Hi, we keep losing jobs to firms that can roll their own rings, and our dealers say small fabricators and gate makers want the same: a motorised three-roll profile ring bender that one person can run. Stock is S235: round bar up to 35 mm into 700 mm rings, 40 and 50 mm square tube (3 mm wall) down to 2 m, and 60 x 10 flat on edge down to 450 mm, all mean diameters and over several passes. A 6 m length should go through in under a minute and a half. Closed rings must come off uncut, without dismantling frame or bearings. The setting has to hold by itself during a pass, and the operator needs to correct twist by up to 60 mm sideways. He needs both hands for the stock and must be able to stand clear of its swinging end.

Many buyers already own grooved tube rolls, so those have to fit: 165 mm across with a 40 mm bore below, 155 mm with a 50 mm bore on top, DIN 6885 keyways, 85 mm long in the bore, with a 3.5 mm chamfer at the back. It must pass a 900 mm door, stay under 1.1 m deep, 1.6 m high and 600 kg with oil, and carry the stock 850 to 1150 mm above the floor. It runs from a 400 V, 16 A five-pin socket, in workshops full of scale and grinding dust, a few hours a day. It will be CE marked.

We plan 150 a year and want to build one for 9,000 euros or less. We have the usual machine builder's shop: lasers, press brakes, saws, welding, lathes, mills and grinders. Foundries, forges, gear cutters, hardeners, moulders and hydraulics dealers are all within a day's drive.

---

**What the stock asks for**

The 50 x 3 square tube sets the force. Its plastic modulus is (50³ − 44³)/4 = 9,950 mm³, so at 235 MPa it yields at 2.34 kN m. With the lower rolls 305 mm apart that takes 4 × 2.34/0.305 = 31 kN. The flat on edge (10 × 60²/4 = 9,000 mm³) reaches about 32 kN at its tightest ring, because the contacts move inward. S235 as delivered often yields nearer 300 MPa, so I plan for 45 kN at the roll.

Pull is moment times added curvature. The flat, taken to 225 mm radius in one pass, would need 2.1/0.225 = 9.4 kN; several passes need less.

**Getting a closed ring off**

| Choice | Alternative | Why it loses |
|---|---|---|
| Rolls overhung in front of the head | Shafts held at both ends | Lighter shafts, but a closed ring is trapped until a bearing comes off |
| Cylinder behind the roll, on a slide | Cylinder straight above the roll | The ring encircles the top roll, so nothing may reach down to it there |
| Hydraulic feed | Tr 40 x 7 screw | 57.7 kN needs about 200 N m at friction 0.12: 490 N on a 400 mm handle |
| One motor, geared to all rolls | Three hydraulic motors | More pump, valves and oil; the cost target decides |
| Welded plate head | Cast head | Patterns and heavy castings do not pay at 150 a year |

**Roll spacing and stroke**

The top axis travels from 179 to 74 mm above the lower ones, a stroke of 105 mm. The 35 mm bar reaches a 700 mm ring at 93 mm, which leaves 19 mm for springback. At the bottom the axes are √(152.5² + 74²) = 169.5 mm apart and the radii add up to 160, so the rolls never touch.

Each roll is a stack: two discs, a hub and three loose spacers. Restacked, they make grooves of 10.5, 36, 40.5 and 52 mm for the stock named, always at the same total length, so the nut stays where it is. Stock in a groove runs on 90 mm diameters below and 85 on top.

**Force, and the tilt it brings**

A 70 mm bore at 150 bar gives 15 × 3,848 = 57.7 kN. With the 50 mm tube the load sits 134 mm in front of the cylinder, which tilts the slide with 7.7 kN m. Two long shoes with bronze pads 215 mm apart take this as 36 kN at each level. At friction 0.08 the ways eat nearly 6 kN, so about 52 kN arrive. A 63 mm bore would deliver about 42 and fall short.

The rod pushes and lifts the slide but does not guide it: its foot floats 1 mm sideways in a T-slot. A pilot-operated check valve holds the setting.

The customers' bores fix the shaft seats at 40 and 50 mm. At the collar both see about 180 MPa with the 50 mm tube at full pressure. For stock in a groove, the worst section is the top shaft under its front bearing, with the 36 mm groove, which lies further forward: 57.7 kN × 73 mm = 4.2 kN m, or 343 MPa on 50 mm. That rules out plain C45; I take 42CrMo4 with induction-hardened fillets of 4 mm radius.

**Turning three rolls at one surface speed**

A 1.5 kW brake motor drives a 40:1 worm box. One 30-tooth pinion meshes with two 54-tooth wheels, so both lower rolls turn alike at 19.4 rpm. Torque is 10.2 × 72 × 0.72 = 530 N m in all, or 11.8 kN of pull at the 90 mm spacers.

The top roll moves, so no fixed gear can follow it. A chain, 16:27, runs on fixed centres to a countershaft, and a telescopic cardan shaft bends up to 13 degrees to reach the slide. The top roll turns at 20.7 rpm: 10.1 m/min at both rims. A friction limiter slips at 180 N m when the speeds disagree.

**A head that can be machined**

Front and rear plates are 25 mm thick and 63 mm apart. Ribs and bearing tubes are welded to the front plate only. It stays open, so the slide's datum seats, rib ends and tube spigots are milled in one setting; the rear plate is then screwed and dowelled on. The cylinder plate closes the force loop with eight M10 screws at 7.2 kN each on average, and about 8.3 in the front row. Their threads are only 15 mm deep, to stay clear of the guide posts' bores, so longer screws would bottom.

The base is a cabinet of 4 mm sheet with a 10 mm deck. Motor, oil and switchgear stand inside it, which keeps the machine narrow.

**Twist, and the operator's place**

Two leaning rollers beside the lower rolls slide forward 82 mm, each on two posts set by hollow M20 x 1.5 screws. Bar and flat use up 21 mm of that before the rollers touch them, so a travel of 77 mm would leave only 56. The posts stay thick to within 1 mm of the back plate, so that their screws start far enough back to leave 10 mm of guiding bore in the rear plate. Pedals and buttons sit on a separate stand with a cable, so the operator chooses his side. The rolls run only while a pedal is held.

**Materials and processes**

| Pieces | Material | Process | What it asks of the shape |
|---|---|---|---|
| Base | S235 | laser, fold, weld | few bends, seams in reach |
| Covers, hood, door | DC01 | laser, fold | 2 mm throughout |
| Head plates, ribs, tubes | S355 | laser, saw, turn, weld, mill | open seats for the cutter |
| Roll shafts, discs, spacers | 42CrMo4 | turn, harden, grind | wheel undercuts, straight-through keyways |
| Slide, shoes | C45 | mill, grind | seats finished from one zero |
| Gears | C45 | hob, harden | run-out for the hob |
| Pads, strips | phosphor bronze, CuSn12 | laser; mill | flat, screwed on |
| Gland, piston | ductile iron | turn | grooves in one chucking |
| Pedal guard | A356 | sand cast | open front and base, 3.5 mm wall |

Bought: motors, worm box, tapered bearings 33110, cardan shaft, limiter, chain, pump, valves, hoses, seals, switchgear and foot switch. Standard units serve the cost target better than our own gearbox or valves would.

**Order of assembly**

1. Weld the base; build the head with its ways and bolt it to the deck.
2. Fit lower shafts and wheels, lower the slide in, then add the cylinder.
3. Hang the back plate with pinion and worm box; add cardan shaft, tail stand and chain.
4. Fit switchgear and inlet while the base is empty, then oil lines, power pack and motors.
5. Fit covers, side guides, hood and rolls; plug in the stand.

**Check against the brief**

| Target | Verdict |
|---|---|
| Ring sizes | Travel and force suffice on paper; wrinkling and springback to be tested |
| 6 m in 90 s | Met: 5.5 m/min in the grooves, 65 s |
| Closed rings off uncut | Met; a ring deeper than about 30 mm in its groove needs the top nut and outer disc off |
| Setting holds | To be tested |
| 60 mm twist correction | Met: 77 mm for square tube; 82 − 21 = 61 mm for bar and flat, whose grooves lie further forward |
| Hands free, clear of stock | Met: pedals on a movable stand, whose 2 m of cable lets it stand in front of the upright plane in which the stock swings |
| Customers' rolls | Met: keyed 40 and 50 mm seats, clamped over 85 mm; the 4 mm fillet, undercut by 0.3 mm, lets their 3.5 mm chamfer seat to within 0.01 mm of the collar |
| 900 mm door | Met: 766 mm with the control plug in |
| Depth 1.1 m, height 1.6 m | Met: 948 and 1,408 mm |
| 600 kg | Met: specified at 490 kg; pieces and oil add up to about 530 kg |
| Stock height | Met: 969 mm in the grooves, 1,006 on the rims |
| 400 V, 16 A | Met: 5.7 A |
| Scale and dust | Lip seals and felt wipers fitted; wear to be tested, and the life of bearings and gears at a few hours a day to be worked out |
| CE | Not yet: roll guards and safety relay are missing; the rest to be assessed |
| 9,000 euros | Not costed; one drive motor, bought units and plate weldments serve it, but every piece must be priced for 150 a year before release |

**Weak spots**

- The stop circuit has two break contacts but no safety relay; the risk assessment may ask for one. With open rolls I won't wait for that: a relay, for which the switch box needs room, must monitor the contactors for stop button and pedals alike, and drop the line contactor if a roll contactor sticks when a pedal is let go.
- The rolls are open by nature; the held pedal and the brake are the protection. Neither keeps a hand on the stock from being drawn in, so adjustable guards must cover the in-running gaps; how they fit inside a 450 mm ring and swing away to free it has to be worked out.
- If a lower outer disc takes its roll's whole 265 N m, its key sees 13.3 kN on 21 × 3.4 mm, about 190 MPa, and twice that at the drive's peak of 1,100 N m. It needs a second key, or proof that the discs share the torque.
- Stock must run on three rims or in three like grooves, never a mix.
- Ways and tapered bearings need resetting yearly.
- The top shaft's fatigue life at full pressure is still to be tested. Its 343 MPa reverse with every turn, and the front bearing's press fit about doubles them in fatigue, past the roughly 450 MPa that 42CrMo4 endures. So the hardening must run on under that bearing, or the journal grow thicker, and the sum be redone before release.

**Not yet in the model that follows**

- Roll guards and safety relay: both hold up the release.
- Top shaft: hardening under the front bearing, or a thicker journal; this too holds up the release.
- Lower outer discs: a second key, unless the discs are shown to share the torque.

design.py (build123d, millimetres) builds the pieces and their assembly, and ends with product, the parts list, where each made piece names the folder of its shop programs. Its other words: bodies: what moves as one, the first standing still; joins: how the copies of a body hold; joints: a tree, each at 0 in the pose drawn; stops: copies that meet at the end of a range; loops: pins that close a linkage; couples: gears, screws, belts and cables; followers: pushed along until they touch; rolls: how it runs on the floor; order: each copy with the way it comes from, and how far; show: about six seconds of the product at work; yearly: how many are made in a year; spec: the ratings, loads, sizes and flows of such a product; drives: what moves each axis; tools: tool points with their payload; harnesses: wires and cables with their ends, holds and runs, cut to length; fills: oil, gas, sand, potting or vacuum in a vessel, not drawn. Part 1 of 7:

FILE: design.py
"""Motorized three-roll profile ring bender: hydraulic top roll, three driven rolls, control stand with pedals."""

import math

from build123d import *


def sin(degrees):
    return math.sin(math.radians(degrees))


def cos(degrees):
    return math.cos(math.radians(degrees))


def tan(degrees):
    return math.tan(math.radians(degrees))


# ---------------------------------------------------------------- sizes

RIGHT, LEFT, REAR, FRONT, UP, DOWN = (1, 0, 0), (-1, 0, 0), (0, 1, 0), (0, -1, 0), (0, 0, 1), (0, 0, -1)
ORIGIN = (0, 0, 0)
SIDES = (1, -1)
CUT = Mode.SUBTRACT

# Standards
PITCH = {4: 0.7, 5: 0.8, 6: 1, 8: 1.25, 10: 1.5, 12: 1.75, 24: 3}
CLEAR = {4: 4.5, 5: 5.5, 6: 6.6, 8: 9, 10: 11, 12: 13.5}
G14, G38, G12, G34 = (13.16, 1.337), (16.66, 1.337), (20.96, 1.814), (26.44, 1.814)  # ISO 228
KEYS = {12: (4, 4, 2.5, 1.8), 19: (6, 6, 3.5, 2.8), 24: (8, 7, 4, 3.3), 30: (8, 7, 4, 3.3), 35: (10, 8, 5, 3.3),
        40: (12, 8, 5, 3.3), 50: (14, 9, 5.5, 3.8)}  # DIN 6885: width, height, depth in shaft, depth in hub
KEY_CORNER = 0.5
SLIP, TIGHT, NIP = 0.02, 0.015, 0.025  # g6 and m6 on a shaft, N7 in a housing
SNUG, EASY = 0.01, 0.02  # k5 on a shaft, H7 in a housing
PORT_THREAD, PORT_RUN_OUT, PASSAGE = 12.5, 2.5, 6  # ISO 1179, G1/4
CENTRE_HOLES = {2: 4.25, 2.5: 5.3, 4: 8.5}  # DIN 332 A: pilot and mouth
END_THREAD, END_THREAD_L, END_CONE = 10, 20, 13  # in a shaft's end, behind a cone for the centre
CLINCH_HOLE = {4: 5.4, 6: 8.7}
WELD_NUTS = {6: (8, 11, 5), 8: (10.5, 14, 6.5)}  # DIN 929: hole in the sheet, flats, height
DEVICE_HOLE = 22.5  # IEC 60947-5-1
DOWEL_D, DOWEL_L = 8, 20  # ISO 2338
REAMING_STOCK, REAMER_RUN_OUT = 0.2, 2

# Base
BASE_W, BASE_D, BASE_H, WALL = 630, 800, 720, 4
HALF = BASE_W / 2
SEAM = 30  # the seams lie on the left and rear walls
DECK_T, FLOOR_T, FLOOR_TOP, LINE_OPENING, HOSE_HOLE = 10, 4, 25, (48, 42), 24
FOOT_LEG, FOOT_T, FOOT_L, FOOT_HOLE, FOOT_HOLE_X, FOOT_YS = 50, 5, 70, CLEAR[12], 32, (85, 715)
SHEET = 2
VENT_L, VENT_H, VENT_Y, VENT_Z, VENT_EDGE, VENT_LAP = 430, 460, BASE_D / 2, 306, 11, 20
SLOT_W, SLOT_L, SLOT_END, SLOT_WEB, SLOT_PITCH, SLOT_ROWS, SLOT_COLUMNS = 9, 32, 14, 4, 15.5, 6, 7
FIELD_Y, FIELD_RISE = 127, 10
VENT_SCREWS = [(a * (VENT_L / 2 - VENT_EDGE), b * (VENT_H / 2 - VENT_EDGE)) for a in SIDES for b in SIDES]

# Head
SHOULDER_Z, COVER_TOP, SLOPE, COVER_Y, COVER_END, COVER_GAP = 956, 1196, 39, 16, 222, 1
PLATE_T, FRONT_Y, REAR_Y, PLATE_TOP = 25, COVER_Y + SHEET, 106, 1197
COVER_PLAY, COVER_SHIM_W, COVER_SHIM_NOSE, BACK_CLIP = 1.5, 18, 8, (32, 45)
PLATE_INSET, RAIL_INSET = SHEET + COVER_PLAY, SHEET + 0.1
ROOM_Y = FRONT_Y + PLATE_T
ROOM = REAR_Y - ROOM_Y
PLATE_YS = (FRONT_Y + PLATE_T / 2, REAR_Y + PLATE_T / 2)
BACK_Y, BACK_T, BACK_GAP = 200, 20, 2
BACK_MID, BACK_END = BACK_Y + BACK_T / 2, BACK_Y + BACK_T
WINDOW_W, WINDOW_Z, COVER_SLOT_TOP = 110, 930, 1176
PEEP_D, PEEP_X, PEEP_Z, HUB_HOLE = 70, 165, 800, 80
LIFTING_X = 45  # two M12 for eye bolts, which go in through the head lid
RIB_T, RIB_H, RIB_X, RIB_ZS = 25, 100, 110, (730, 1010)
RIB_SCREW_ZS, RIB_DOWEL_D, RIB_DOWEL_L, RIB_DOWEL_HOLE = (15, 85), 12, 40, 18
RIBS = [(s * RIB_X, z) for s in SIDES for z in RIB_ZS]
RIB_SCREWS, RIB_DOWELS = ([(x, z + rise) for x, z in RIBS for rise in rises] for rises in (RIB_SCREW_ZS, [RIB_H / 2]))
STAY_D, STAY_BORE, STAYS = 30, 13, [(s * x, z) for x, z in ((150, 1085), (270, 765)) for s in SIDES]
STAY_L, STAY_SPIGOT, STAY_SEAT = BACK_Y - REAR_Y - PLATE_T, 20, 6
HEAD_BOLT_XS = (-270, 0, 270)
DECK_THREAD, CROWN_THREAD, COVER_THREAD = 24, 15, 12  # depths in the plates; the top threads stop short of the guide posts' bores
DECK_BOLTS = [(x, y) for y in PLATE_YS for x in HEAD_BOLT_XS]
SKIRT_Z, FACE_SCREW_X, CHEEK_SCREW_Y, SIDE_SCREW_ZS, SLOPE_SCREW_ZS = 732, 216, 122, (782, 936), (971, 1074, 1186)
LID_Y, LID_SCREW_Y, LID_FOOT_Z = 133, 155, 1174
GAUGE_X, GAUGE_Z, GAUGE_D, BEZEL_D, BEZEL_H = 240, 813, 63, 69, 8
GAUGE_L, GAUGE_STEM, GAUGE_SCREWS = 24, 38, [(0, s * 22) for s in SIDES]

# Hood
HOOD_TOP, HOOD_SLOPE, HOOD_SCREW_YS = 1148, 38, (270, 655)
HOOD_RAIL_T, HOOD_RAIL_H, HOOD_RAIL_Y, HOOD_RAIL_L = 10, 25, 262.5, 400
POCKET_X, POCKET_Y0, POCKET_Y1, POCKET_Z = 260, 248, 430, 876
POCKET_HOLE = 36  # passes a socket of 22
HATCH, HATCH_Y, HATCH_SCREWS = 245, 570, [(a * 81, b * 95) for a in SIDES for b in SIDES]
HATCH_OPENING = (200, 160)

# Rolls and their shafts; lengths along a shaft count from the base's front
ROLL_X, ROLL_Z, TOP_Z = 152.5, 924, 1098
RISE, FALL = 5, 100  # of the top roll from where it stands
STROKE = RISE + FALL
LOWER_D, TOP_D, LOWER_SEAT, TOP_SEAT = 165, 155, 40, 50
ROLL_Y, OUTER_T, INNER_T, HUB_NECK_D = -122, 30, 11, 72
LOWER_SPACER_D, TOP_SPACER_D = 90, 85  # of the inner disc's hub and the wide and narrow spacers, which carry the stock
MIDDLE_SPACER_D, HUB_L, HUB_NECK_L = 72, 16, 5  # the middle spacer enters the outer disc's recess when it is left over
SPACERS = (14, 11.5, 10.5)  # wide, middle, narrow: grooves of 10.5, 36, 40.5 and 52 for stock of 10, 35, 40 and 50
GROOVE = HUB_L + sum(SPACERS)
GROOVE_Y, INNER_Y = ROLL_Y + OUTER_T, ROLL_Y + OUTER_T + GROOVE
COLLAR_Y, COLLAR_END, COLLAR_D, SHOULDER_R = INNER_Y + INNER_T, -19, 65, 4
CLAMP_D, CLAMP_BORE, CLAMP_T, RECESS_D, NOSE_Y, NOSE_D = 75, 25, 8, 78, -148, 24
BOSS_D, BOSS_Y0, BOSS_Y1, BOSS_BORE = 120, -20, 133, 75
BOSS_SPIGOT, BOSS_SPIGOT_Y, BOSS_PLAY = 116, REAR_Y - 1, 0.13  # centres the rear plate
JOURNAL, CUP_D, TAPER_W, CUP_W, TAPER_YS = 50, 85, 26, 20, (-14, 127)  # ISO 355 33110, back to back
CUP_SEATS = ((BOSS_Y0, UP, TAPER_YS[0] + TAPER_W - BOSS_Y0), (BOSS_Y1, DOWN, BOSS_Y1 - TAPER_YS[1] + TAPER_W))  # mouth, way in, depth
FRONT_CAP_T, REAR_CAP_T, CAP_SCREWS = 8, 19, [(a * 36, b * 36) for a in SIDES for b in SIDES]
TAB_T, LOCK_END, SEAL_LAND, SEAL_W, FRONT_SEAL_D, REAR_SEAL_D = 1.25, 140, 45, 8, 80, 62
FRONT_PASSAGE, REAR_PASSAGE = COLLAR_D + 8, SEAL_LAND + 6  # behind the seals
NUT_ROOM, SEAL_LIP, TUBE_NIPPLE_Y = 78, 2.5, -12.5
ROLL_KEY_Y, ROLL_KEY_L, TAB_SLOT, CAP_THREAD, CAP_SPIGOT = -75, 77, (20, 7, 3), 14, 3
NOSE_END, SEAT_Y, JOURNAL_END, TAB_SLOT_Y = ROLL_Y + 3, ROLL_Y + CLAMP_T + 1, TAPER_YS[1] - 3, LOCK_END - 6.5

# Slide and cylinder
SLIDE_W, SLIDE_H, WAY_PLAY = 100, 106, 0.1
SLIDE_BORE, CAGE_ROOM, SLIDE_CAP_W = 56, 5, SLIDE_W - 1
STRIP_W, STRIP_T, STRIP_Z, STRIP_L, STRIP_SCREW_ZS = 11, 15, 940, 210, (955, 1035, 1115)
STRIP_X, WAY_W = (SLIDE_W + STRIP_W) / 2, SLIDE_W + 1
REBATE, REBATE_Z = (SLIDE_W + 2 * STRIP_W, STRIP_L + 20, 8), STRIP_Z + STRIP_L / 2
BAR_X, BAR_W, BAR_Z, BAR_L = 69, 32, 721, 440  # the four ways between the head plates: liners in front, gibs behind
BAR_SEAT, BAR_SEAT_XS, BAR_SEAT_TOP, BAR_SEAT_R = 4, (49, 86), 1168, 8  # milled into the plates' inner faces
LINER_T, LINER_SCREW_ZS, LINER_COUNTERBORE = 6, (735, 965, 1150), (11, 10)
GIB_T, GIB_GAP, GIB_RECESS = 8, 1, (10.2, 2)
GIB_SCREW_L, GIB_SCREW_ZS = 130, (760, 820, 1015, 1045, 1085, 1125)  # they pass under and over the gears, and end behind the back plate
GIB_SLEEVE_D, GIB_SLEEVE_WALL, GIB_SLEEVE_L, GIB_SLEEVE_HOLE = 16, 2.5, STAY_L + BACK_T + 4, 22
LINER_Y, GIB_Y = ROOM_Y - BAR_SEAT + LINER_T, REAR_Y + BAR_SEAT - GIB_GAP - GIB_T  # their running faces
WAY_GAP = GIB_Y - LINER_Y
SHOE_T, SHOE_H, SHOE_TOP, SHOE_LET_IN, SHOE_SCREW_Z, SHOE_THREAD, SHOE_COUNTERBORE = 48, 315, SLIDE_H / 2, 12, 31, 15, (18, 11)
SHOE_W, SHOE_FOOT, SHOE_WEB, SHOE_RUN_OUT = 32, 13, WAY_GAP - 3, 12  # the foot's groove leaves 7 to the rear cage's room and 12 to the cup
SHOE_NIPPLE, GALLERY_Y, GALLERY_Z, GALLERY_D, GREASE_SLOT, GREASE_HOLE, NIPPLE_THREAD = (-140, 9, 0), 11, 23, 5, (22, 6), 6, 8
PAD_L, PAD_W, PAD_T, PAD_SCREWS, PAD_SCREW_SUNK, PAD_THREAD = 100, 30, 5, (-35, 35), 1, 9
SLIDE_HALF, SHOE_GROOVE, PAD_SEAT = (SLIDE_W - WAY_PLAY) / 2, SHOE_W + 0.02, (WAY_GAP - WAY_PLAY) / 2 - PAD_T
SHOE_X, SHOE_Y = SLIDE_W / 2 - SHOE_LET_IN, (LINER_Y + GIB_Y) / 2
SHOE_ENDS = ((SHOE_TOP, LEFT), (SHOE_TOP - SHOE_H, RIGHT))  # place, way in
PAD_Z, PAD_SINK_D = BAR_X - SHOE_X, 11.2 + 2 * PAD_SCREW_SUNK  # ISO 10642, M5
GALLERY_L = SHOE_H - PAD_L / 2 + GALLERY_D
PAD_XS = [x + inward[0] * PAD_L / 2 for x, inward in SHOE_ENDS]
FELT_T, FELT_NIP, WIPER_SCREWS, WIPER_THREAD = 5, 0.5, (-9, 9), 11
SHUTTER_W, SHUTTER_H, SHUTTER_TOP = 116, 305, 1220
SHUTTER_WAY_W, SHUTTER_WAY_Z, SHUTTER_WAY = SHUTTER_W + 4, 805, 1  # milled into the rear plate's back
LEAF_T, LEAF_GAP, LEAF_LIP, LEAF_RAIL, LID_NOTCH = 1.5, 3, 14, 15, 7
RAM_Y, BARREL_D, BORE, ROD_D, BARREL_TOP, CAP_T = 68, 85, 70, 40, 1408, 12
CROWN_W, CROWN_T, CROWN_Y0, CROWN_Y1, NOTCH_X, NOTCH_Y0, NOTCH_Y1 = 270, 25, 15, 130, 98, 46, 106
CROWN_TOP, CROWN_BOLT_XS = PLATE_TOP + CROWN_T, (-108, -65, 65, 108)
BARREL_Z, LEAF_DROP = CROWN_TOP - 3, CROWN_TOP - COVER_TOP
PORT_ZS, PORT_FLAT, PORT_SEAT, PORT_D, PORT_HOLE = (1387, 1257), 40.5, 54, 22, 5
FEED_BOW, LIFT_BOW = (116, 111, 1295), (113, 113, 1195)  # of the lines: x at the port, x and z at the kink
ROD_GROUND_D = ROD_D - 0.08  # under the hard chrome, which brings it to f7
PISTON_THREAD, GLAND_THREAD = 24, 75  # both of pitch 2
PISTON_H, PISTON_BODY, PISTON_HUB_D = 34, 24, 50
PISTON_Z = BARREL_TOP - CAP_T - RISE - PISTON_H
PISTON_SPIGOT, PISTON_SPIGOT_L, ROD_RELIEF = 28, 11, 4
ROD_STEP_END, ROD_FLATS, ROD_FLATS_L = 32, 32, 12  # the spanner flats lie on a step of the foot's diameter, which the rod seal passes untouched
SPANNER_HOLE, GLAND_SPANNER_X, PISTON_SPANNER_X = (5, 6), 30, 18.5  # for a pin spanner
WIPER_H, BARREL_SEAT = 5, BARREL_D + 0.1
CAP_SEAT, CAP_ROOT, CAP_BEVEL, GLAND_NOSE_D, GLAND_NOSE_L = 73, 1, 35, 56, 6
ROD_SEAL_D, ROD_SEAL_Z, ROD_SEAL_H, PISTON_SEAL_D, PISTON_SEAL_Z, PISTON_SEAL_H = 48, 11, 6, 58, 7, 10
GLAND_RING_Z, GLAND_GROOVE_W, GLAND_GROOVE_DEPTH, ROD_RING_Z, ROD_GROOVE_W, ROD_GROOVE_DEPTH = 40, 4, 2.4, 6, 2.7, 1.55  # ISO 3601-2
SQUEEZE = 1.6  # of the piston seal, on the diameter
GLAND_H = PISTON_Z - FALL - PLATE_TOP
ROD_FLANGE, ROD_FLANGE_T, ROD_FLANGE_THREAD, ROD_FLANGE_SCREWS = 75, 16, 11, [(a * 23, b * 26) for a in SIDES for b in SIDES]
ROD_LAND, ROD_FOOT_D, ROD_FOOT_H, ROD_NECK_D, ROD_NECK_END, ROD_FLOAT, ROD_LASH = 20, 36, 8, 26, 18, 1, 0.3
ROD_SLOTS = ((ROD_FOOT_D + 2 * ROD_FLOAT, ROD_FOOT_H + ROD_LASH), (ROD_NECK_D + 2 * ROD_FLOAT, ROD_FLANGE_T))  # width and height
PISTON_SCREW_L, PISTON_SCREW_Z = 10, 28.5  # the set screw that locks the piston
ROD_Z = TOP_Z + SLIDE_H / 2
ROD_L = PISTON_Z - ROD_Z

# Side guides
GUIDE_X, GUIDE_Y, GUIDE_LEAN, POST_SPAN = 288, -18, 38, 317
POSTS = [(s * (GUIDE_X - k * POST_SPAN * sin(GUIDE_LEAN)), ROLL_Z + k * POST_SPAN * cos(GUIDE_LEAN)) for s in SIDES for k in (0, 1)]
ROLLER_D, EYE_D, EYE_OUT, EYE_IN, POST_HOLE = 35, 30, 18, 32, 30
ROLLER_L = POST_SPAN - 2 * EYE_IN - 1
PIN_D, BUSH_D, BUSH_L, BUSH_SEAT_L, PIN_HOLE_L = 16, 20, 25, 28, 40
PIN_PLAY, PIN_LAND, PIN_TIP = 0.1, 8, 15
POST_TAIL, POST_THREAD_L, ADJUSTER_BORE, ADJUSTER_CONE, ADJUSTER_RELIEF = 12, 20, 12.2, 13.5, 3
POST_D, POST_NECK, POST_Y0, POST_Y1, POST_END = 20, 22, GUIDE_Y + 7, 199, 327
ADJUSTER_HEAD_Y, ADJUSTER_END, ADJUSTER_AF, ADJUSTER_PITCH = 302, 311, 22, 1.5
GUIDE_TRAVEL = ADJUSTER_HEAD_Y - BACK_END
ADJUSTER_ROOM = (POST_D + 0.5, REAR_Y + PLATE_T - POST_Y1 + GUIDE_TRAVEL + 1)  # counterbore in the rear plate for the screw's thread at full travel

# Gears, reducer and motor
MODULE, WHEEL_TEETH, PINION_TEETH, BACKLASH, GEAR_Y, GEAR_W, WORM_RATIO, MOTOR_RPM = 4, 54, 30, 0.2, 154, 40, 40, 1400
MESH = MODULE * (WHEEL_TEETH + PINION_TEETH) / 2
MESH_ANGLE = math.degrees(math.asin(ROLL_X / MESH))
DRIVE_Z = ROLL_Z - MESH * cos(MESH_ANGLE)
WHEEL_TURN = (MESH_ANGLE * (1 + PINION_TEETH / WHEEL_TEETH) + 180 + 180 / WHEEL_TEETH) % (360 / WHEEL_TEETH)
GEAR_SEAT, DRIVE_D, DRIVE_COLLAR, END_WASHER_D, END_WASHER_T, GEAR_KEY_L = 40, 35, 48, 55, 7, 63
WEB_HOLE, WEB_HOLES = 40, [(68 * cos(a), 68 * sin(a)) for a in range(30, 360, 60)]
WHEEL_L, WHEEL_HUB, TWIN_KEYS = 70, 70, (0, 180)
LOWER_END, GEAR_KEY_Y = GEAR_Y + WHEEL_L - 1, GEAR_Y + WHEEL_L / 2
PINION_Y, PINION_W, PINION_HUB = 144, GEAR_W + 2, 52
PINION_L, PINION_NOSE = BACK_Y - PINION_Y, GEAR_Y + GEAR_W - PINION_W - PINION_Y
REDUCER_Y, REDUCER_FACE, REDUCER_HUB, WORM_X, WORM_FACE = 331, 67, 70, 90, 129.5  # worm box 090, which rides on the drive shaft
MOTOR_Z = DRIVE_Z - WORM_FACE
REDUCER_BOLTS, REDUCER_THREAD = [(a * 130 / 2 * sin(45), b * 130 / 2 * sin(45)) for a in SIDES for b in SIDES], 16
ARM_L, ARM_T, ARM_BUSH_L, ARM_SPACER_D, ARM_SPACER_L = 200, 6, 30, 30, 16
B5_D, B5_T, B5_SPIGOT, B5_BOLTS = 200, 10, 130, [(a * 165 / 2 * sin(45), b * 165 / 2 * sin(45)) for a in SIDES for b in SIDES]  # IEC 80 and 90 B5
ROLL_MOTOR_D, PUMP_MOTOR_D, MOTOR_GLAND_X, MOTOR_GLAND_Z = 175, 158, 18, -172

# Chain, limiter and cardan shaft to the top roll
LINK, CHAIN_ROLLER, CHAIN_INSIDE, LINK_H, LINK_T = 15.875, 10.16, 9.65, 14.7, 1.6  # ISO 606 10B-1
SMALL_TEETH, LARGE_TEETH, SPROCKET_T, SPROCKET_Y, SPROCKET_HUB = 16, 27, 9, 604, 25
SPROCKET_HUB_D, FIXTURE_HOLE, FIXTURE_HOLES = 60, 6.6, [(a * 38, b * 38) for a in SIDES for b in SIDES]
CHAIN_SPAN = 12 * LINK
COUNTER_Z, COUNTER_D = DRIVE_Z + CHAIN_SPAN, 30
YOKE_D, YOKE_L, YOKE_BORE_L, FORK_L, CROSS_YS = 58, 83, 57, 61, (237, 493)  # DIN 808, 30 x 58, with long hubs
LIMITER_D, LIMITER_BUSH, LIMITER_Y = 88, 58, 578
TAIL_Y, TAIL_T, TAIL_W, TAIL_FOOT_T, TAIL_FOOT_Y, TAIL_FOOT_L, TAIL_SHIM_T = 640, 20, 260, 12, 625, 150, 1
TAIL_Z = BASE_H + TAIL_SHIM_T + TAIL_FOOT_T
TAIL_BOLT_X, TAIL_BOLT_YS, TAIL_BOLT_HOLE = 105, (685, 755), 12
TAIL_BOLTS = [(s * TAIL_BOLT_X, y) for s in SIDES for y in TAIL_BOLT_YS]
TAIL_DOWELS = [(s * TAIL_BOLT_X, sum(TAIL_BOLT_YS) / 2) for s in SIDES]
TAIL_KNEE, TAIL_TOP_W, TAIL_H = 150, 110, round(COUNTER_Z - TAIL_Z) + 60
GUSSET_X, GUSSET_T, GUSSET_L, GUSSET_H, GUSSET_TOE, GUSSET_NOTCH = 65, 10, 100, 170, 15, 12
TUBE_D, TUBE_BORE, TUBE_Y0, TUBE_Y1, SLEEVE_D, SLEEVE_BORE = 85, 55, 636, 740, 38, 30.2
B6206, B6208 = (30, 62, 16), (40, 80, 18)
BEARING_LIP_D, RETAINER_D, RETAINER_T, RETAINER_SCREWS = 72, 114, 5, [(a * 35, b * 35) for a in SIDES for b in SIDES]
TAIL_BEARING_Y = TAIL_Y + 2
CIRCLIP_Y, CIRCLIP_D, CIRCLIP_GROOVE = TAIL_BEARING_Y + B6206[2], 28.6, 1.6  # DIN 471, 30 x 1.5
IDLER_D, IDLER_BORE, IDLER_W, IDLER_STUD_D, IDLER_SLOT = 40, 17, 21, 30, (-3, 15)  # track roller NUTR 17, and how far its stud slides toward the chain
IDLER_Y, IDLER_WASHER_T = SPROCKET_Y + (SPROCKET_T - IDLER_W) / 2, 4
TOP_TAIL_Y, COUNTER_Y, YOKE_KEY_L = CROSS_YS[0] - YOKE_L, CROSS_YS[1] + YOKE_L - YOKE_BORE_L + 1, 50
TOP_END, TOP_KEY_Y, COUNTER_END = TOP_TAIL_Y + YOKE_BORE_L - 1, TOP_TAIL_Y + YOKE_BORE_L / 2, TUBE_Y1 + 6
DRIVE_STEPS, DRIVE_END = (BACK_Y + 0.5, BACK_Y + B6208[2], REDUCER_Y - REDUCER_HUB), CIRCLIP_Y + 6
DRIVE_KEYS = ((PINION_Y + PINION_L / 2, 50), (REDUCER_Y, 100), (SPROCKET_Y + (SPROCKET_T - SPROCKET_HUB) / 2, 32))  # middle and length: pinion, reducer, sprocket
COUNTER_KEYS = ((CROSS_YS[1] + YOKE_L - YOKE_BORE_L / 2, YOKE_KEY_L), ((LIMITER_Y + TUBE_Y0) / 2, 50))  # yoke, limiter

# Power pack and oil lines
TANK_X, TANK_Y, TANK_W, TANK_L, TANK_H, TANK_T = 120, 585, 300, 370, 180, 3
SKID_T, SKID_W, SKID_L, SKID_Y, SKID_BOLT_X = 5, 40, 350, 130, 163
SKID_BOLTS = [(TANK_X + a * SKID_BOLT_X, TANK_Y + b * SKID_Y) for a in SIDES for b in SIDES]
RIM_T, RIM_W, GASKET_T, GASKET_GAP, TANK_LID_T = 8, 22, 2, 1.7, 10
TANK_Z = FLOOR_TOP + SKID_T
RIM_Z = TANK_Z + TANK_H
TANK_TOP = RIM_Z + RIM_T + GASKET_GAP + TANK_LID_T
BLOCK_Z = TANK_TOP + GASKET_GAP  # lid, manifold and bell housing stand on squeezed gaskets
TANK_SCREWS = [(a * (TANK_W - RIM_W) / 2, b * (TANK_L - RIM_W) / 2) for a in (-1, 0, 1) for b in (-1, 0, 1) if a or b]
SIGHT_Y, SIGHT_Z, DRAIN_Z, SOCKET_D, SOCKET_L, SOCKET_HOLE, EXTENSION_L = -60, 140, 26, 32, 10, 22, 20
RETURN_D, RETURN_BORE, RETURN_L, RETURN_THREAD, RETURN_RELIEF = 14, 9, 60, 11, 2.5
BAFFLE_Y, BAFFLE_L, BAFFLE_H, BAFFLE_NOTCH = 575, 180, 150, 12
FILLER = (10, 437)  # at the front, so that it stays above the oil when the machine lies on its back
FILTER_X, FILTER_Y, FILTER_HOLE, FILTER_L, FILTER_FACE, FILTER_PORT_Z = 80, 540, 60, 100, 42, 22
FILTER_EAR_T, FILTER_SCREWS, FILTER_RING, FILTER_GROOVE = 8, [(0, s * 45) for s in SIDES], (64, 2.5), 1.9
PUMP_X, PUMP_Y, BELL_T, BELL_L, BELL_HOLE, PUMP_HALF, PUMP_PORT = 170, 655, 12, 95, 144, 34, 42
PUMP_SCREWS = [(x, s * 26.2) for x in (-26.2, 45.7) for s in SIDES]  # group 1 flange
BELL_Z = BLOCK_Z + BELL_T
PUMP_Z = BELL_Z - BELL_L
NG6_PORTS = {"P": (10.4, 0), "T": (-10.4, 0), "A": (0, -8.8), "B": (0, 8.7)}  # ISO 4401-03
NG6_SCREWS = [(-15.5, -21.5), (-16.25, 19), (16.25, 19), (15.5, -21.5)]
BLOCK_X, BLOCK_Y, BLOCK_X0, BLOCK_X1, BLOCK_HALF, BLOCK_H = PUMP_X - NG6_PORTS["P"][0], 465, -27, 33, 45, 70
BLOCK_PORT_Z, RELIEF_Z, BLOCK_SCREWS, UNION_HOLE = 50, 22, ((22, -36), (-17, 36)), 28
NG6_HOLE, NG6_THREAD, NG6_PIN, NG6_PIN_HOLE, BRANCH = 6.5, 10, (16.25, 11.5), (4, 5), 5
NG6_DEPTH = BLOCK_H - BLOCK_PORT_Z + 4
RETURN_PORT_DEPTH = NG6_PORTS["T"][0] + 1 - BLOCK_X0
UNF_34, CAVITY_THREAD, CAVITY = (19.05, 1.588), 12, ((17.5, 19.5), (12.7, 29), (BRANCH, 37))  # cavity 08: diameter and depth of each step
NG6_RING, NG6_RECESS = (9.25, 1.78), (12.8, 1.35)
CHECK_H, POPPET_Z, POPPET_SEAT, POPPET_L, POPPET_LIFT = 40, 24, 15, 18, 5
VALVE_H, SPOOL_Z, SPOOL_D, SPOOL_HALF, SPOOL_STROKE, GALLERY_PITCH = 42, 23, 12, 34, 3, 11
LINE_D, LINE_WALL, LINE_R, UNION_STOP, ELBOW_H = 8, 1.5, 20, 14, 26  # ISO 8434-1, 8L
TEE_Z, LINE_COUPLER_Z, GAUGE_HOSE_X, GAUGE_HOSE_D = 670, 560, 185, 5  # the lines meet their hoses under the deck, where spanners swing
LINE_X, NOTCH_YS, LINE_YS, LINE_SLANT_ZS, RETURN_BOW_X = 262, (58, 88), (70, 96), (1145, 965), -22
LINE_CLAMP_ZS, LINE_CLAMP_W, LINE_CLAMP_L, LINE_CLAMP_H, CLAMP_COVER_T, CLAMP_BAR_T, CLAMP_BAR_L = (880, 745), 30, 43, 13, 3, 10, ROOM - 1.5

# Switchgear behind the door on the left
DOOR_Y, DOOR_Z, DOOR_W, DOOR_H, DOOR_RIM, DOOR_GAP, DOOR_SEAL_T, DOOR_LAP = 420, 455, 440, 490, 14, 4, 6, 20
DOOR_X = -HALF - DOOR_GAP - DOOR_RIM
HINGE_X, HINGE_Y, HINGE_ZS = DOOR_X + 4, DOOR_Y + DOOR_W / 2 + 7, (290, 620)
HINGE_T, HINGE_SCREWS = 4, ((14, -7), (14, -23))
LOCK_AT, MAIN_SWITCH_AT, LAMPS_AT = (175, 0), (0, 165), ((80, 165), (130, 165))
LOCK_GRIP = DOOR_RIM + DOOR_GAP + WALL
BOX_DEPTH, BOX_END_T, PLATE_BOSS_D, BOSS_H = 160, 4, 20, 12
BOX_Z = DOOR_Z - DOOR_H / 2
PANEL_W, PANEL_H, PANEL_T = 390, 440, 3
BOX_BACK = WALL - HALF + BOX_DEPTH
PANEL_X = BOX_BACK - SHEET - BOSS_H - PANEL_T
PANEL_SCREWS = [(a * 175, b * 210) for a in SIDES for b in SIDES]
RAIL_L, RAIL_X, RAIL_YS, RAIL_SCREW_X = 260, -24, (85, -100), 110
FUSE, CONTACTOR, OVERLOAD = (52, 80, 48, 68, 3), (45, 77, 62, 92, 5), (45, 70, 55, 80, 5)  # width, height, shoulder, depth, poles
TERMINALS, EARTH_TERMINAL, ENTRY = (42, 48, 42, 50, 8), (6, 48, 42, 50, 1), 14
POLE, DUCT_SLOT, EARTH_XS = 17.5, 11, (56, -101)
BAYS = [k * POLE - 5 for k in (-7, -4, -1, 2, 5, 9)]
DUCT_W, DUCT_H, DUCT_L, DUCT_YS, DUCT_SCREW_INSET = 40, 60, 390, (180, -10), 45
RISER_AT, RISER_L = ((DUCT_W - DUCT_L) / 2, sum(DUCT_YS) / 2), DUCT_YS[0] - DUCT_YS[1] - DUCT_W
TRANSFORMER_AT, TRANSFORMER_SCREWS = (BAYS[5], RAIL_YS[0]), [(a * 32, b * 45) for a in SIDES for b in SIDES]
GLAND_X, POWER_GLAND_YS, VALVE_GLAND_YS, STAND_GLAND_Y, BOX_STUD_Y = -215, (537, 388, 500), (458, 426), 338, 605
TIE_Z, TIE_H, LOOM_X, LOOM_YS, DOOR_STUD_AT = 260, 5, -160, (-90, -10, 70), (-100, 110)
BRANCH_TIES = ((30, 110), (-55, 110), (-100, 165))  # twice to the lamps, once to the main switch
INTERLOCK_W, INTERLOCK_L, INTERLOCK_Z, INTERLOCK_HEAD, INTERLOCK_TRAVEL = 30, 55, 90, 12, 4  # EN 50047
INTERLOCK_SCREWS = [(s * 10, INTERLOCK_Z + 45) for s in SIDES]
BRACKET_W, BRACKET_FOOT, BRACKET_SCREWS = 40, 38, [(-10, s * 10) for s in SIDES]
INLET_Y, INLET_Z, INLET_HOLE, INLET_SCREWS = 720, 130, 56, [(a * 30, b * 30) for a in SIDES for b in SIDES]
INLET_BOX_D, INLET_BOX_WALL, INLET_BOX_L, INLET_BOX_HOLE = 70, 3, 80, 80
INLET_FLANGE, INLET_FLANGE_T, INLET_FLANGE_SCREWS = 110, 5, [(a * 46, b * 46) for a in SIDES for b in SIDES]
INLET_BACK, INLET_PIN_R, INLET_POLES = 25, 13.25, {"PE": -90, "L1": -18, "L2": 54, "L3": 126, "N": 198}  # IEC 60309-2, 6 h, seen on the pins

# Plug of the control cable
PLUG_Y, PLUG_Z, PLUG_SOCKET_H, PLUG_H, PLUG_SCREW_Y = 72, 182, 26, 60, 37
PLUG_GLAND_Z, PLUG_MOUTH = PLUG_H - 14, 71.5
PLUG_OPENING = (22, 56)
CABLE_D, POWER_CABLE_D, LEAD_D, LOOM_D = 11, 8, 6, 12

# Control stand, in its own frame: x across, y rearward from the foot switch's front
STAND = Location((868, 260, 0), (0, 0, 25))
SOLE_W, SOLE_L, SOLE_T, SOLE_Y = 208, 270, 5, 2
COLUMN, COLUMN_WALL, COLUMN_Y = 40, 2, 145
HANDLE_D, HANDLE_L, HANDLE_Z, HANDLE_NOSE = 22, 100, 702, 2.5
CONSOLE_W, CONSOLE_D, CONSOLE_Z, CONSOLE_FRONT, CONSOLE_TILT = 270, 190, 778, 70, 13
HEAD_FLANGE, HEAD_FLANGE_T, HEAD_FLANGE_SCREWS = 104, 6, [(a * 42, b * 42) for a in SIDES for b in SIDES]
FASCIA_W, FASCIA_L, FASCIA_SCREWS = 240, 170, [(a * 110, b * 77) for a in SIDES for b in SIDES]
BUTTONS_AT, STOP_AT, BUTTON_TRAVEL = ((-80, 23), (-80, -23), (0, 0)), (80, 0), 4
SWITCH_END, PEDAL_X, PEDAL_W, PEDAL_Y, PEDAL_Z, PEDAL_SWING = 121, 58, 84, 104, 34, 7
GUARD_T, GUARD_SCREW_X, GUARD_SCREW_Z, SWITCH_SCREW_X, SWITCH_SCREW_Y = 3.5, 60, 24, 85, 116
GUARD_ROWS = ((-8, ((143, 5), (140, 66), (124, 122), (102, 143))),
              (64, ((135, 5), (132, 66), (118, 120), (98, 141))),
              (SWITCH_END + GUARD_T, ((111, 5), (110, 50), (105, 62), (97, 68))))  # y, and the half section from the floor up
SADDLE_Y, SADDLE_SCREW_X, GROMMET_Z, GROMMET_SLOT, LEAD_HOLE, GUARD_HOLE = 255, 14, 50, (50, 20), 14, 20
COLUMN_L = CONSOLE_Z - HEAD_FLANGE_T - SOLE_T
LINK_AT, CONSOLE_STUD_AT, LEAD_TIE_X, FLANGE_HOLE, FASCIA_LAP = (-85, -7), (80, 55), -34, 32, 15


# ---------------------------------------------------------------- features

def at(point, axis=UP, x_dir=None):
    """The place at a point whose z runs along axis."""
    return Location(Plane(origin=point, x_dir=x_dir or (UP if abs(Vector(axis).Z) < 1e-6 else RIGHT if abs(Vector(axis).X) < 1e-6 else REAR), z_dir=axis))


def shaft_line(x, z, turn=0):
    """The place of a shaft: z runs rearward from the base's front, the keyway points up, or is turned to the right."""
    return at((x, 0, z), REAR) * Rot(0, 0, turn)


def outline(points, plane=Plane.XZ):
    """A polygon; on Plane.XZ it is a half section to revolve about z."""
    with BuildSketch(plane) as sketch:
        Polygon(*points, align=None)
    return sketch.sketch


def steps(start, *lands, edge=1):
    """Half section of a shaft from (diameter, end) lands, with both ends chamfered."""
    points, z = [], start
    for d, end in lands:
        points += [(d / 2, z), (d / 2, end)]
        z = end
    first, last = points[0][0], points[-1][0]
    return outline([(0, start), (first - edge, start), (first, start + edge), *points[1:-1], (last, z - edge), (last - edge, z), (0, z)])


def ring(bore, d, z0, z1, edge=0.0):
    """Half section of a ring, with its outer edges chamfered."""
    r = d / 2
    rim = [(r - edge, z0), (r, z0 + edge), (r, z1 - edge), (r - edge, z1)] if edge else [(r, z0), (r, z1)]
    return outline([(bore / 2, z0), *rim, (bore / 2, z1)])


def rounded(width, height, radius, plane=Plane.XY, centre=(0, 0)):
    with BuildSketch(plane) as sketch:
        with Locations(centre):
            RectangleRounded(width, height, radius)
    return sketch.sketch


def folded(points, t, plane):
    """Section of a sheet whose outside runs anticlockwise through the points; the inside radius is one thickness."""
    outer = [Vector(*p) for p in points]
    lefts = [Vector(a.Y - b.Y, b.X - a.X).normalized() for a, b in zip(outer, outer[1:])]
    inner = [p + (m + n) * (t / (1 + m.dot(n))) for p, m, n in zip(outer, lefts[:1] + lefts, lefts + lefts[-1:])]
    with BuildSketch(plane) as sketch:
        with BuildLine():
            FilletPolyline(*outer, radius=2 * t)
            FilletPolyline(*inner, radius=t)
            Line(outer[0], inner[0])
            Line(outer[-1], inner[-1])
        make_face()
    return sketch.sketch


def flange(a, b, rise, leg, past=(0, 0), t=SHEET):
    """A square flange on the sheet's edge from a to b, anticlockwise about rise; its flat part runs past the ends."""
    a, b = Vector(a), Vector(b)
    plane = Plane(a, x_dir=(b - a).cross(Vector(rise)), z_dir=a - b)
    with BuildSketch(plane) as bend:
        with Locations((0, 2 * t)):
            Circle(2 * t)
            Circle(t, mode=CUT)
            Rectangle(2 * t, 2 * t, align=(Align.MIN, Align.MAX), mode=Mode.INTERSECT)
    extrude(bend.sketch, (b - a).length, dir=b - a)
    extrude(outline([(t, 2 * t), (2 * t, 2 * t), (2 * t, leg), (t, leg)], plane.offset(past[0])), (b - a).length + sum(past), dir=b - a)


def block(x0, x1, y0, y1, z0, z1, mode=Mode.ADD):
    with Locations(((x0 + x1) / 2, (y0 + y1) / 2, (z0 + z1) / 2)):
        Box(abs(x1 - x0), abs(y1 - y0), abs(z1 - z0), mode=mode)


def boss(start, along, d, length):
    with Locations(at(start, along)):
        Cylinder(d / 2, length, align=(Align.CENTER, Align.CENTER, Align.MIN))


def hexagon(start, along, flats, length, mode=Mode.ADD):
    with BuildSketch(Plane(at(start, along))) as sketch:
        RegularPolygon(flats / 2, 6, major_radius=False)
    extrude(sketch.sketch, length, dir=along, mode=mode)


def holes(starts, along, *section):
    """Holes of one half section, (diameter, depth) from the mouth inward."""
    face = Face(Wire.make_polygon([ORIGIN, *((d / 2, 0, z) for d, z in section)]))
    with Locations(*[at(start, along) for start in starts]):
        add(Solid.revolve(face, 360, Axis.Z), mode=CUT)


def bore(starts, along, d, depth):
    holes(starts, along, (d, 0), (d, depth), (0, depth))


def drill(starts, along, d, depth):
    holes(starts, along, (d, 0), (d, depth), (0, depth + 0.3 * d))


def tap(starts, along, d, depth):
    """Blind threads; the core hole runs three pitches further."""
    core, end = d - PITCH[d], depth + 3 * PITCH[d]
    holes(starts, along, (d, 0), (d, depth), (core, depth), (core, end), (0, end + 0.3 * core))


def countersink(starts, along, d, depth):
    """Clearance holes for ISO 10642 screws."""
    holes(starts, along, (2.24 * d, 0), (CLEAR[d], (2.24 * d - CLEAR[d]) / 2), (CLEAR[d], depth), (0, depth))


def stepped(*sizes):
    """Section of a hole drilled in steps of (diameter, depth), each with the drill's cone under it."""
    section, start = [], 0
    for (d, depth), (smaller, _) in zip(sizes, [*sizes[1:], (0, 0)]):
        section += [(d, start), (d, depth)]
        start = depth + 0.3 * (d - smaller)
    return [*section, (0, start)]


def threaded(starts, along, d, depth, *sizes):
    """A thread at the mouth of a stepped hole."""
    holes(starts, along, (d, 0), (d, depth), (sizes[0][0], depth), *stepped(*sizes)[1:])


def port(starts, along, depth, passage=PASSAGE, size=G14, thread=PORT_THREAD):
    """ISO 1179 ports with a passage behind them."""
    threaded(starts, along, size[0], thread, (round(size[0] - size[1], 1), thread + PORT_RUN_OUT), (passage, depth))


def grease_hole(start, along, depth):
    """M6 for a nipple; its core hole leads the grease on."""
    threaded([start], along, 6, NIPPLE_THREAD, (6 - PITCH[6], depth))


def centre_hole(z, along, pilot):
    """DIN 332 A, in the end of a shaft along z."""
    mouth = CENTRE_HOLES[pilot]
    holes([(0, 0, z)], along, (mouth, 0), (pilot, (mouth - pilot) / 2 / tan(30)), *stepped((pilot, 2 * pilot + 1))[1:])


def end_thread(z, along):
    """The thread for an end washer, behind a cone for the centre."""
    tap([(0, 0, z)], along, END_THREAD, END_THREAD_L)
    holes([(0, 0, z)], along, (END_CONE, 0), (0, END_CONE / 2 / tan(30)))


def circles(part, *places):
    """The part's round edges about z at these (diameter, z)."""
    return part.edges().filter_by(GeomType.CIRCLE).filter_by(lambda edge: any(abs(2 * edge.radius - d) + (edge.arc_center - Vector(0, 0, z)).length < 0.002 for d, z in places))


def lead_in(d, z, way, depth=1, inside=False):
    """A cone of 20 degrees at the edge of a seat that runs on from z, up (way 1) or down."""
    revolve(outline([(d / 2, z), (d / 2 + (depth if inside else -depth), z), (d / 2, z + way * depth / tan(20))]), Axis.Z, mode=CUT)


def undercut(part, d, shoulder, way, radius=0.8):
    """DIN 509 E, 0.3 deep, for the grinding wheel, on a seat that runs on from its shoulder."""
    floor = d / 2 - 0.3
    revolve(outline([(d / 2, shoulder), (floor, shoulder), (floor, shoulder + way * (radius + 0.6)), (d / 2, shoulder + way * (radius + 1.7))]), Axis.Z, mode=CUT)
    fillet(circles(part, (2 * floor, shoulder)), radius)


def waist(d, z0, z1):
    """Eases a shaft between two journals."""
    revolve(outline([(d / 2, z0), (d / 2 - 0.4, z0 + 1.5), (d / 2 - 0.4, z1 - 1.5), (d / 2, z1)]), Axis.Z, mode=CUT)


def o_ring_groove(d, middle, width, depth):
    revolve(ring(d - 2 * depth, d, middle - width / 2, middle + width / 2), Axis.Z, mode=CUT)


def slot(d, middle, length, width, depth, turns=(0,)):
    """A round-ended slot in the +x side of a shaft along z, or at each of these turns from there."""
    with BuildPart(mode=Mode.PRIVATE) as room:
        with BuildSketch(Plane((d / 2 - depth, 0, middle), x_dir=UP, z_dir=RIGHT)):
            SlotOverall(length, width)
        extrude(amount=2 * depth)
        fillet(room.faces().sort_by(Axis.X)[0].edges(), KEY_CORNER)
    with Locations(*[Rot(0, 0, turn) for turn in turns]):
        add(room.part, mode=CUT)


def keyseat(d, middle, length, turns=(0,)):
    """DIN 6885 A."""
    slot(d, middle, length, KEYS[d][0], KEYS[d][2], turns)


def keyed_bore(d, z0, z1, turns=(0,), mouths=(1, 1)):
    """H7 bore with chamfered mouths, and a DIN 6885 keyway on +x, or at each of these turns from there."""
    (low, high), length, floor = mouths, z1 - z0, d / 2 + KEYS[d][3]
    holes([(0, 0, z0)], UP, (d + 2 * low, 0), (d, low), (d, length - high), (d + 2 * high, length), (0, length))
    for turn in turns:
        extrude(rounded(floor, KEYS[d][0], KEY_CORNER, Plane((0, 0, z0), polar(1, turn), UP), (floor / 2, 0)), length, dir=UP, mode=CUT)


def gable(slope, top, inset=0.0, foot=0):
    """Foot, shoulder and top corner of the head's or hood's right half, with heights from the deck."""
    knee = SHOULDER_Z - inset * tan(slope / 2)
    return [(HALF - inset, foot), (HALF - inset, knee - BASE_H), (HALF - inset - (top - knee) * tan(slope), top - BASE_H)]


def both_halves(points):
    return [*points, *((-x, z) for x, z in reversed(points))]


def on_slope(side, y, z, inset=0.0):
    """A point under the cover's slope, with its height from the deck, and the way inward there."""
    inward = Vector(-side * cos(SLOPE), 0, -sin(SLOPE))
    return Vector(side * (HALF - (z - SHOULDER_Z) * tan(SLOPE)), y, z - BASE_H) + inward * inset, inward


def polar(radius, degrees):
    return Vector(radius * cos(degrees), radius * sin(degrees))


def gear_teeth(teeth):
    """Involute teeth of 20 degrees, one of them on +x."""
    pitch = MODULE * teeth / 2
    base, root, tip = pitch * cos(20), pitch - 1.25 * MODULE, pitch + MODULE
    form = math.hypot(base, pitch * sin(20) - MODULE / sin(20))

    def half(radius):
        angle = math.acos(base / radius)
        return math.degrees((math.pi * MODULE / 2 - BACKLASH) / (2 * pitch) + tan(20) - math.radians(20) - math.tan(angle) + angle)

    radii = [form + (tip - form) * k / 4 for k in range(5)]
    foot, bend = (180 / teeth - math.degrees(share * MODULE / root) for share in (0.2, 0.46))  # the root's fillet, as the hob leaves it
    with BuildSketch() as sketch:
        with BuildLine():
            for k in range(teeth):
                a = 360 * k / teeth
                for s in SIDES:
                    flank = Spline(*[polar(r, a + s * half(r)) for r in radii])
                    Spline(flank @ 0, polar(root + 0.19 * MODULE, a + s * bend), polar(root, a + s * foot), tangents=(-(flank % 0), polar(s, a + s * foot + 90)))
                ThreePointArc(polar(tip, a - half(tip)), polar(tip, a), polar(tip, a + half(tip)))
                Line(polar(root, a + foot), polar(root, a + 360 / teeth - foot))
        make_face()
    return sketch.sketch


def sprocket_radius(teeth):
    return LINK / 2 / sin(180 / teeth)


def sprocket_tip(teeth):
    return round(2 * sprocket_radius(teeth) + 7)


def sprocket_gap(teeth):
    """Half of an ISO 606 tooth gap on +x: the flank's outer end, its heel on the roller's seat, and the root."""
    centre, seat = Vector(sprocket_radius(teeth), 0), 0.505 * CHAIN_ROLLER
    heel = centre + polar(seat, 118)
    return heel + polar(8, 28), heel, centre - Vector(seat, 0)


def toothed_rim(teeth):
    """A sprocket's plate, with the teeth thinned to enter the chain; one tooth is on +x."""
    tip, (toe, heel, root) = sprocket_tip(teeth) / 2, sprocket_gap(teeth)
    revolve(outline([(0, 0), (tip - 4, 0), (tip, 1.2), (tip, SPROCKET_T - 1.2), (tip - 4, SPROCKET_T), (0, SPROCKET_T)]), Axis.Z)
    with BuildSketch() as gap:
        with BuildLine():
            ThreePointArc(heel, root, (heel.X, -heel.Y))
            Polyline(heel, toe, (toe.X, -toe.Y), (heel.X, -heel.Y))
        make_face()
    with BuildSketch() as gaps:
        with PolarLocations(0, teeth, 180 / teeth):
            add(gap.sketch)
    extrude(gaps.sketch, SPROCKET_T, dir=UP, mode=CUT)


def meeting(a, reach_a, b, reach_b):
    """The point left of the line from a to b that lies at these distances from them."""
    span = (b - a).length
    way, along = (b - a) / span, (span ** 2 + reach_a ** 2 - reach_b ** 2) / (2 * span)
    return a + way * along + Vector(-way.Y, way.X) * math.sqrt(reach_a ** 2 - along ** 2)

def chain_layout():
    """The 46 pins about the drive shaft (x up, y to the right), the large sprocket's turn and the idler's centre."""
    hub, small_r, large_r = Vector(CHAIN_SPAN, 0), sprocket_radius(SMALL_TEETH), sprocket_radius(LARGE_TEETH)
    small = [polar(small_r, (12.5 - k) * 360 / SMALL_TEETH) for k in range(9)]
    first = meeting(small[-1], CHAIN_SPAN, hub, large_r) - hub
    start = math.degrees(math.atan2(first.Y, first.X))
    large = [hub + polar(large_r, start - k * 360 / LARGE_TEETH) for k in range(17)]
    kink = meeting(small[0], 5 * LINK, large[-1], 5 * LINK)
    sag = (small[0] + large[-1]) / 2 - kink
    idler = kink + sag.normalized() * ((IDLER_D + LINK_H) / 2 * 10 * LINK / (large[-1] - small[0]).length)

    def run(a, b, links):
        return [a + (b - a) * (k / links) for k in range(1, links)]

    pins = [*small, *run(small[-1], large[0], 12), *large, *run(large[-1], kink, 5), kink, *run(kink, small[0], 5)]
    return pins, start - 180 / LARGE_TEETH, idler


CHAIN_PINS, LARGE_TURN, IDLER_AT = chain_layout()


# ---------------------------------------------------------------- base

def make_base_front():
    """Front and right wall, with a return round each further corner."""
    with BuildPart() as part:
        extrude(folded([(-HALF, SEAM), (-HALF, 0), (HALF, 0), (HALF, BASE_D), (HALF - SEAM, BASE_D)], WALL, Plane.XY), BASE_H, dir=UP)
        extrude(rounded(VENT_L - 2 * VENT_LAP, VENT_H - 2 * VENT_LAP, 8, Plane.YZ.offset(HALF), (VENT_Y, VENT_Z)), WALL, dir=LEFT, mode=CUT)
        bore([(HALF, VENT_Y + y, VENT_Z + z) for y, z in VENT_SCREWS], LEFT, WELD_NUTS[6][0], WALL)
    return part.part


def make_base_back():
    """Rear and left wall, with the doorway, the mains inlet, the control socket and the way to the oil drain"""
    with BuildPart() as part:
        extrude(folded([(HALF - SEAM, BASE_D), (-HALF, BASE_D), (-HALF, SEAM)], WALL, Plane.XY), BASE_H, dir=UP)
        with BuildSketch(Plane.YZ.offset(-HALF)):
            with Locations((DOOR_Y, DOOR_Z)):
                RectangleRounded(DOOR_W - 2 * DOOR_LAP, DOOR_H - 2 * DOOR_LAP, 8)
            with Locations((PLUG_Y, PLUG_Z)):
                RectangleRounded(*PLUG_OPENING, 3)
                with Locations(*[(0, s * PLUG_SCREW_Y) for s in SIDES]):
                    Circle(2)
            with Locations((INLET_Y, INLET_Z)):
                Circle(INLET_BOX_HOLE / 2)
                with Locations(*INLET_FLANGE_SCREWS):
                    Circle(2.5)
            with Locations(*[(HINGE_Y + y, level + z) for level in HINGE_ZS for y, z in HINGE_SCREWS]):
                Circle(2.5)
        extrude(amount=WALL, mode=CUT)
        bore([(TANK_X, BASE_D, TANK_Z + DRAIN_Z)], FRONT, SOCKET_D, WALL)
    return part.part


def make_deck():
    """Carries the head and the dowelled tail stand; the motor and the oil lines pass through it"""
    with BuildPart() as part:
        with BuildSketch():
            with Locations((0, BASE_D / 2)):
                RectangleRounded(BASE_W - 2 * WALL, BASE_D - 2 * WALL, WALL)
            with Locations((WORM_X, REDUCER_Y)):
                Circle(B5_D / 2 + 5, mode=CUT)
            with Locations((LINE_X, sum(LINE_YS) / 2)):
                RectangleRounded(*LINE_OPENING, 8, mode=CUT)
            with Locations((GAUGE_HOSE_X, ROOM_Y + ROOM / 2)):
                Circle(HOSE_HOLE / 2, mode=CUT)
        extrude(amount=-DECK_T)
        bore([(x, y, 0) for x, y in DECK_BOLTS], DOWN, CLEAR[12], DECK_T)
        bore([(x, y, 0) for x, y in TAIL_BOLTS], DOWN, 10, DECK_T)
        bore([(x, y, 0) for x, y in TAIL_DOWELS], DOWN, DOWEL_D, DECK_T)
    return part.part


def make_base_floor():
    """Carries the power pack"""
    with BuildPart() as part:
        extrude(rounded(BASE_W - 2 * WALL, BASE_D - 2 * WALL, WALL, centre=(0, BASE_D / 2)), FLOOR_T, dir=DOWN)
        bore([(x, y, 0) for x, y in SKID_BOLTS], DOWN, WELD_NUTS[8][0], FLOOR_T)
    return part.part


def make_anchor_foot():
    """Takes an M12 floor anchor."""
    with BuildPart() as part:
        extrude(folded([(0, FOOT_LEG), (0, 0), (FOOT_LEG, 0)], FOOT_T, Plane.XZ), FOOT_L / 2, both=True)
        fillet(part.edges().filter_by(Axis.X).group_by(Axis.Z)[-1], FOOT_T)
        bore([(FOOT_HOLE_X, 0, 0)], UP, FOOT_HOLE, FOOT_T)
    return part.part


def make_hood_rail():
    """Flat bar on the deck that takes the hood's screws"""
    with BuildPart() as part:
        block(-HOOD_RAIL_T / 2, HOOD_RAIL_T / 2, 0, HOOD_RAIL_L, 0, HOOD_RAIL_H)
        bore([(HOOD_RAIL_T / 2, y - HOOD_RAIL_Y, SKIRT_Z - BASE_H) for y in HOOD_SCREW_YS], LEFT, 6, HOOD_RAIL_T)
    return part.part


def make_vent_panel():
    """Two fields of staggered slots; each column ends in a short one, above and below in turn."""
    step = SLOT_L + SLOT_WEB
    top = (SLOT_ROWS * step + SLOT_END) / 2
    columns = [(s * FIELD_Y + (k - SLOT_COLUMNS // 2) * SLOT_PITCH, (-1) ** k) for s in SIDES for k in range(SLOT_COLUMNS)]
    with BuildPart() as part:
        with BuildSketch():
            RectangleRounded(VENT_L, VENT_H, 1)
            with Locations(*[(x, FIELD_RISE + way * (row * step + SLOT_L / 2 - top)) for x, way in columns for row in range(SLOT_ROWS)]):
                SlotOverall(SLOT_L, SLOT_W, rotation=90, mode=CUT)
            with Locations(*[(x, FIELD_RISE + way * (top - SLOT_END / 2)) for x, way in columns]):
                SlotOverall(SLOT_END, SLOT_W, rotation=90, mode=CUT)
            with Locations(*VENT_SCREWS):
                Circle(CLEAR[6] / 2, mode=CUT)
        extrude(amount=SHEET)
    return part.part


# ---------------------------------------------------------------- head frame

def head_plate(face, inward, tube_seat):
    """What both head plates have: window with rebates for the strips, seats of the bearing tubes, bores of the guide posts, threads in the edges"""
    height, middle = PLATE_TOP - BASE_H, PLATE_T / 2
    with BuildPart() as part:
        extrude(outline(both_halves(gable(SLOPE, PLATE_TOP, PLATE_INSET))), PLATE_T, dir=REAR)
        extrude(rounded(WAY_W, 2 * (PLATE_TOP - WINDOW_Z), 10, Plane.XZ, (0, height)), PLATE_T, dir=REAR, mode=CUT)
        extrude(rounded(*REBATE, Plane.XZ.offset(-face), (0, REBATE_Z - BASE_H)), STRIP_T, dir=inward, mode=CUT)
        bore([(s * STRIP_X, 0, z - BASE_H) for s in SIDES for z in STRIP_SCREW_ZS], REAR, 4, PLATE_T)
        bore([(s * ROLL_X, 0, ROLL_Z - BASE_H) for s in SIDES], REAR, tube_seat, PLATE_T)
        bore([(x, 0, z - BASE_H) for x, z in POSTS], REAR, POST_D, PLATE_T)
        tap([(x, middle, height) for x in CROWN_BOLT_XS], DOWN, 10, CROWN_THREAD)
        tap([(x, middle, 0) for x in HEAD_BOLT_XS], UP, 12, DECK_THREAD)
    return part.part


def bar_seats(face, inward):
    """Seats of both liners or both gibs in a plate's inner face, open at its foot."""
    inner, outer = BAR_SEAT_XS
    for s in SIDES:
        seat = rounded(outer - inner, 2 * (BAR_SEAT_TOP - BASE_H), BAR_SEAT_R, Plane.XZ.offset(-face), (s * (inner + outer) / 2, 0))
        extrude(seat, BAR_SEAT, dir=inward, mode=CUT)


def front_blank():
    with BuildPart() as part:
        add(head_plate(0, REAR, BOSS_D))
        bore([(GAUGE_X, 0, GAUGE_Z - BASE_H)], REAR, GAUGE_D + 1, PLATE_T)
    return part.part
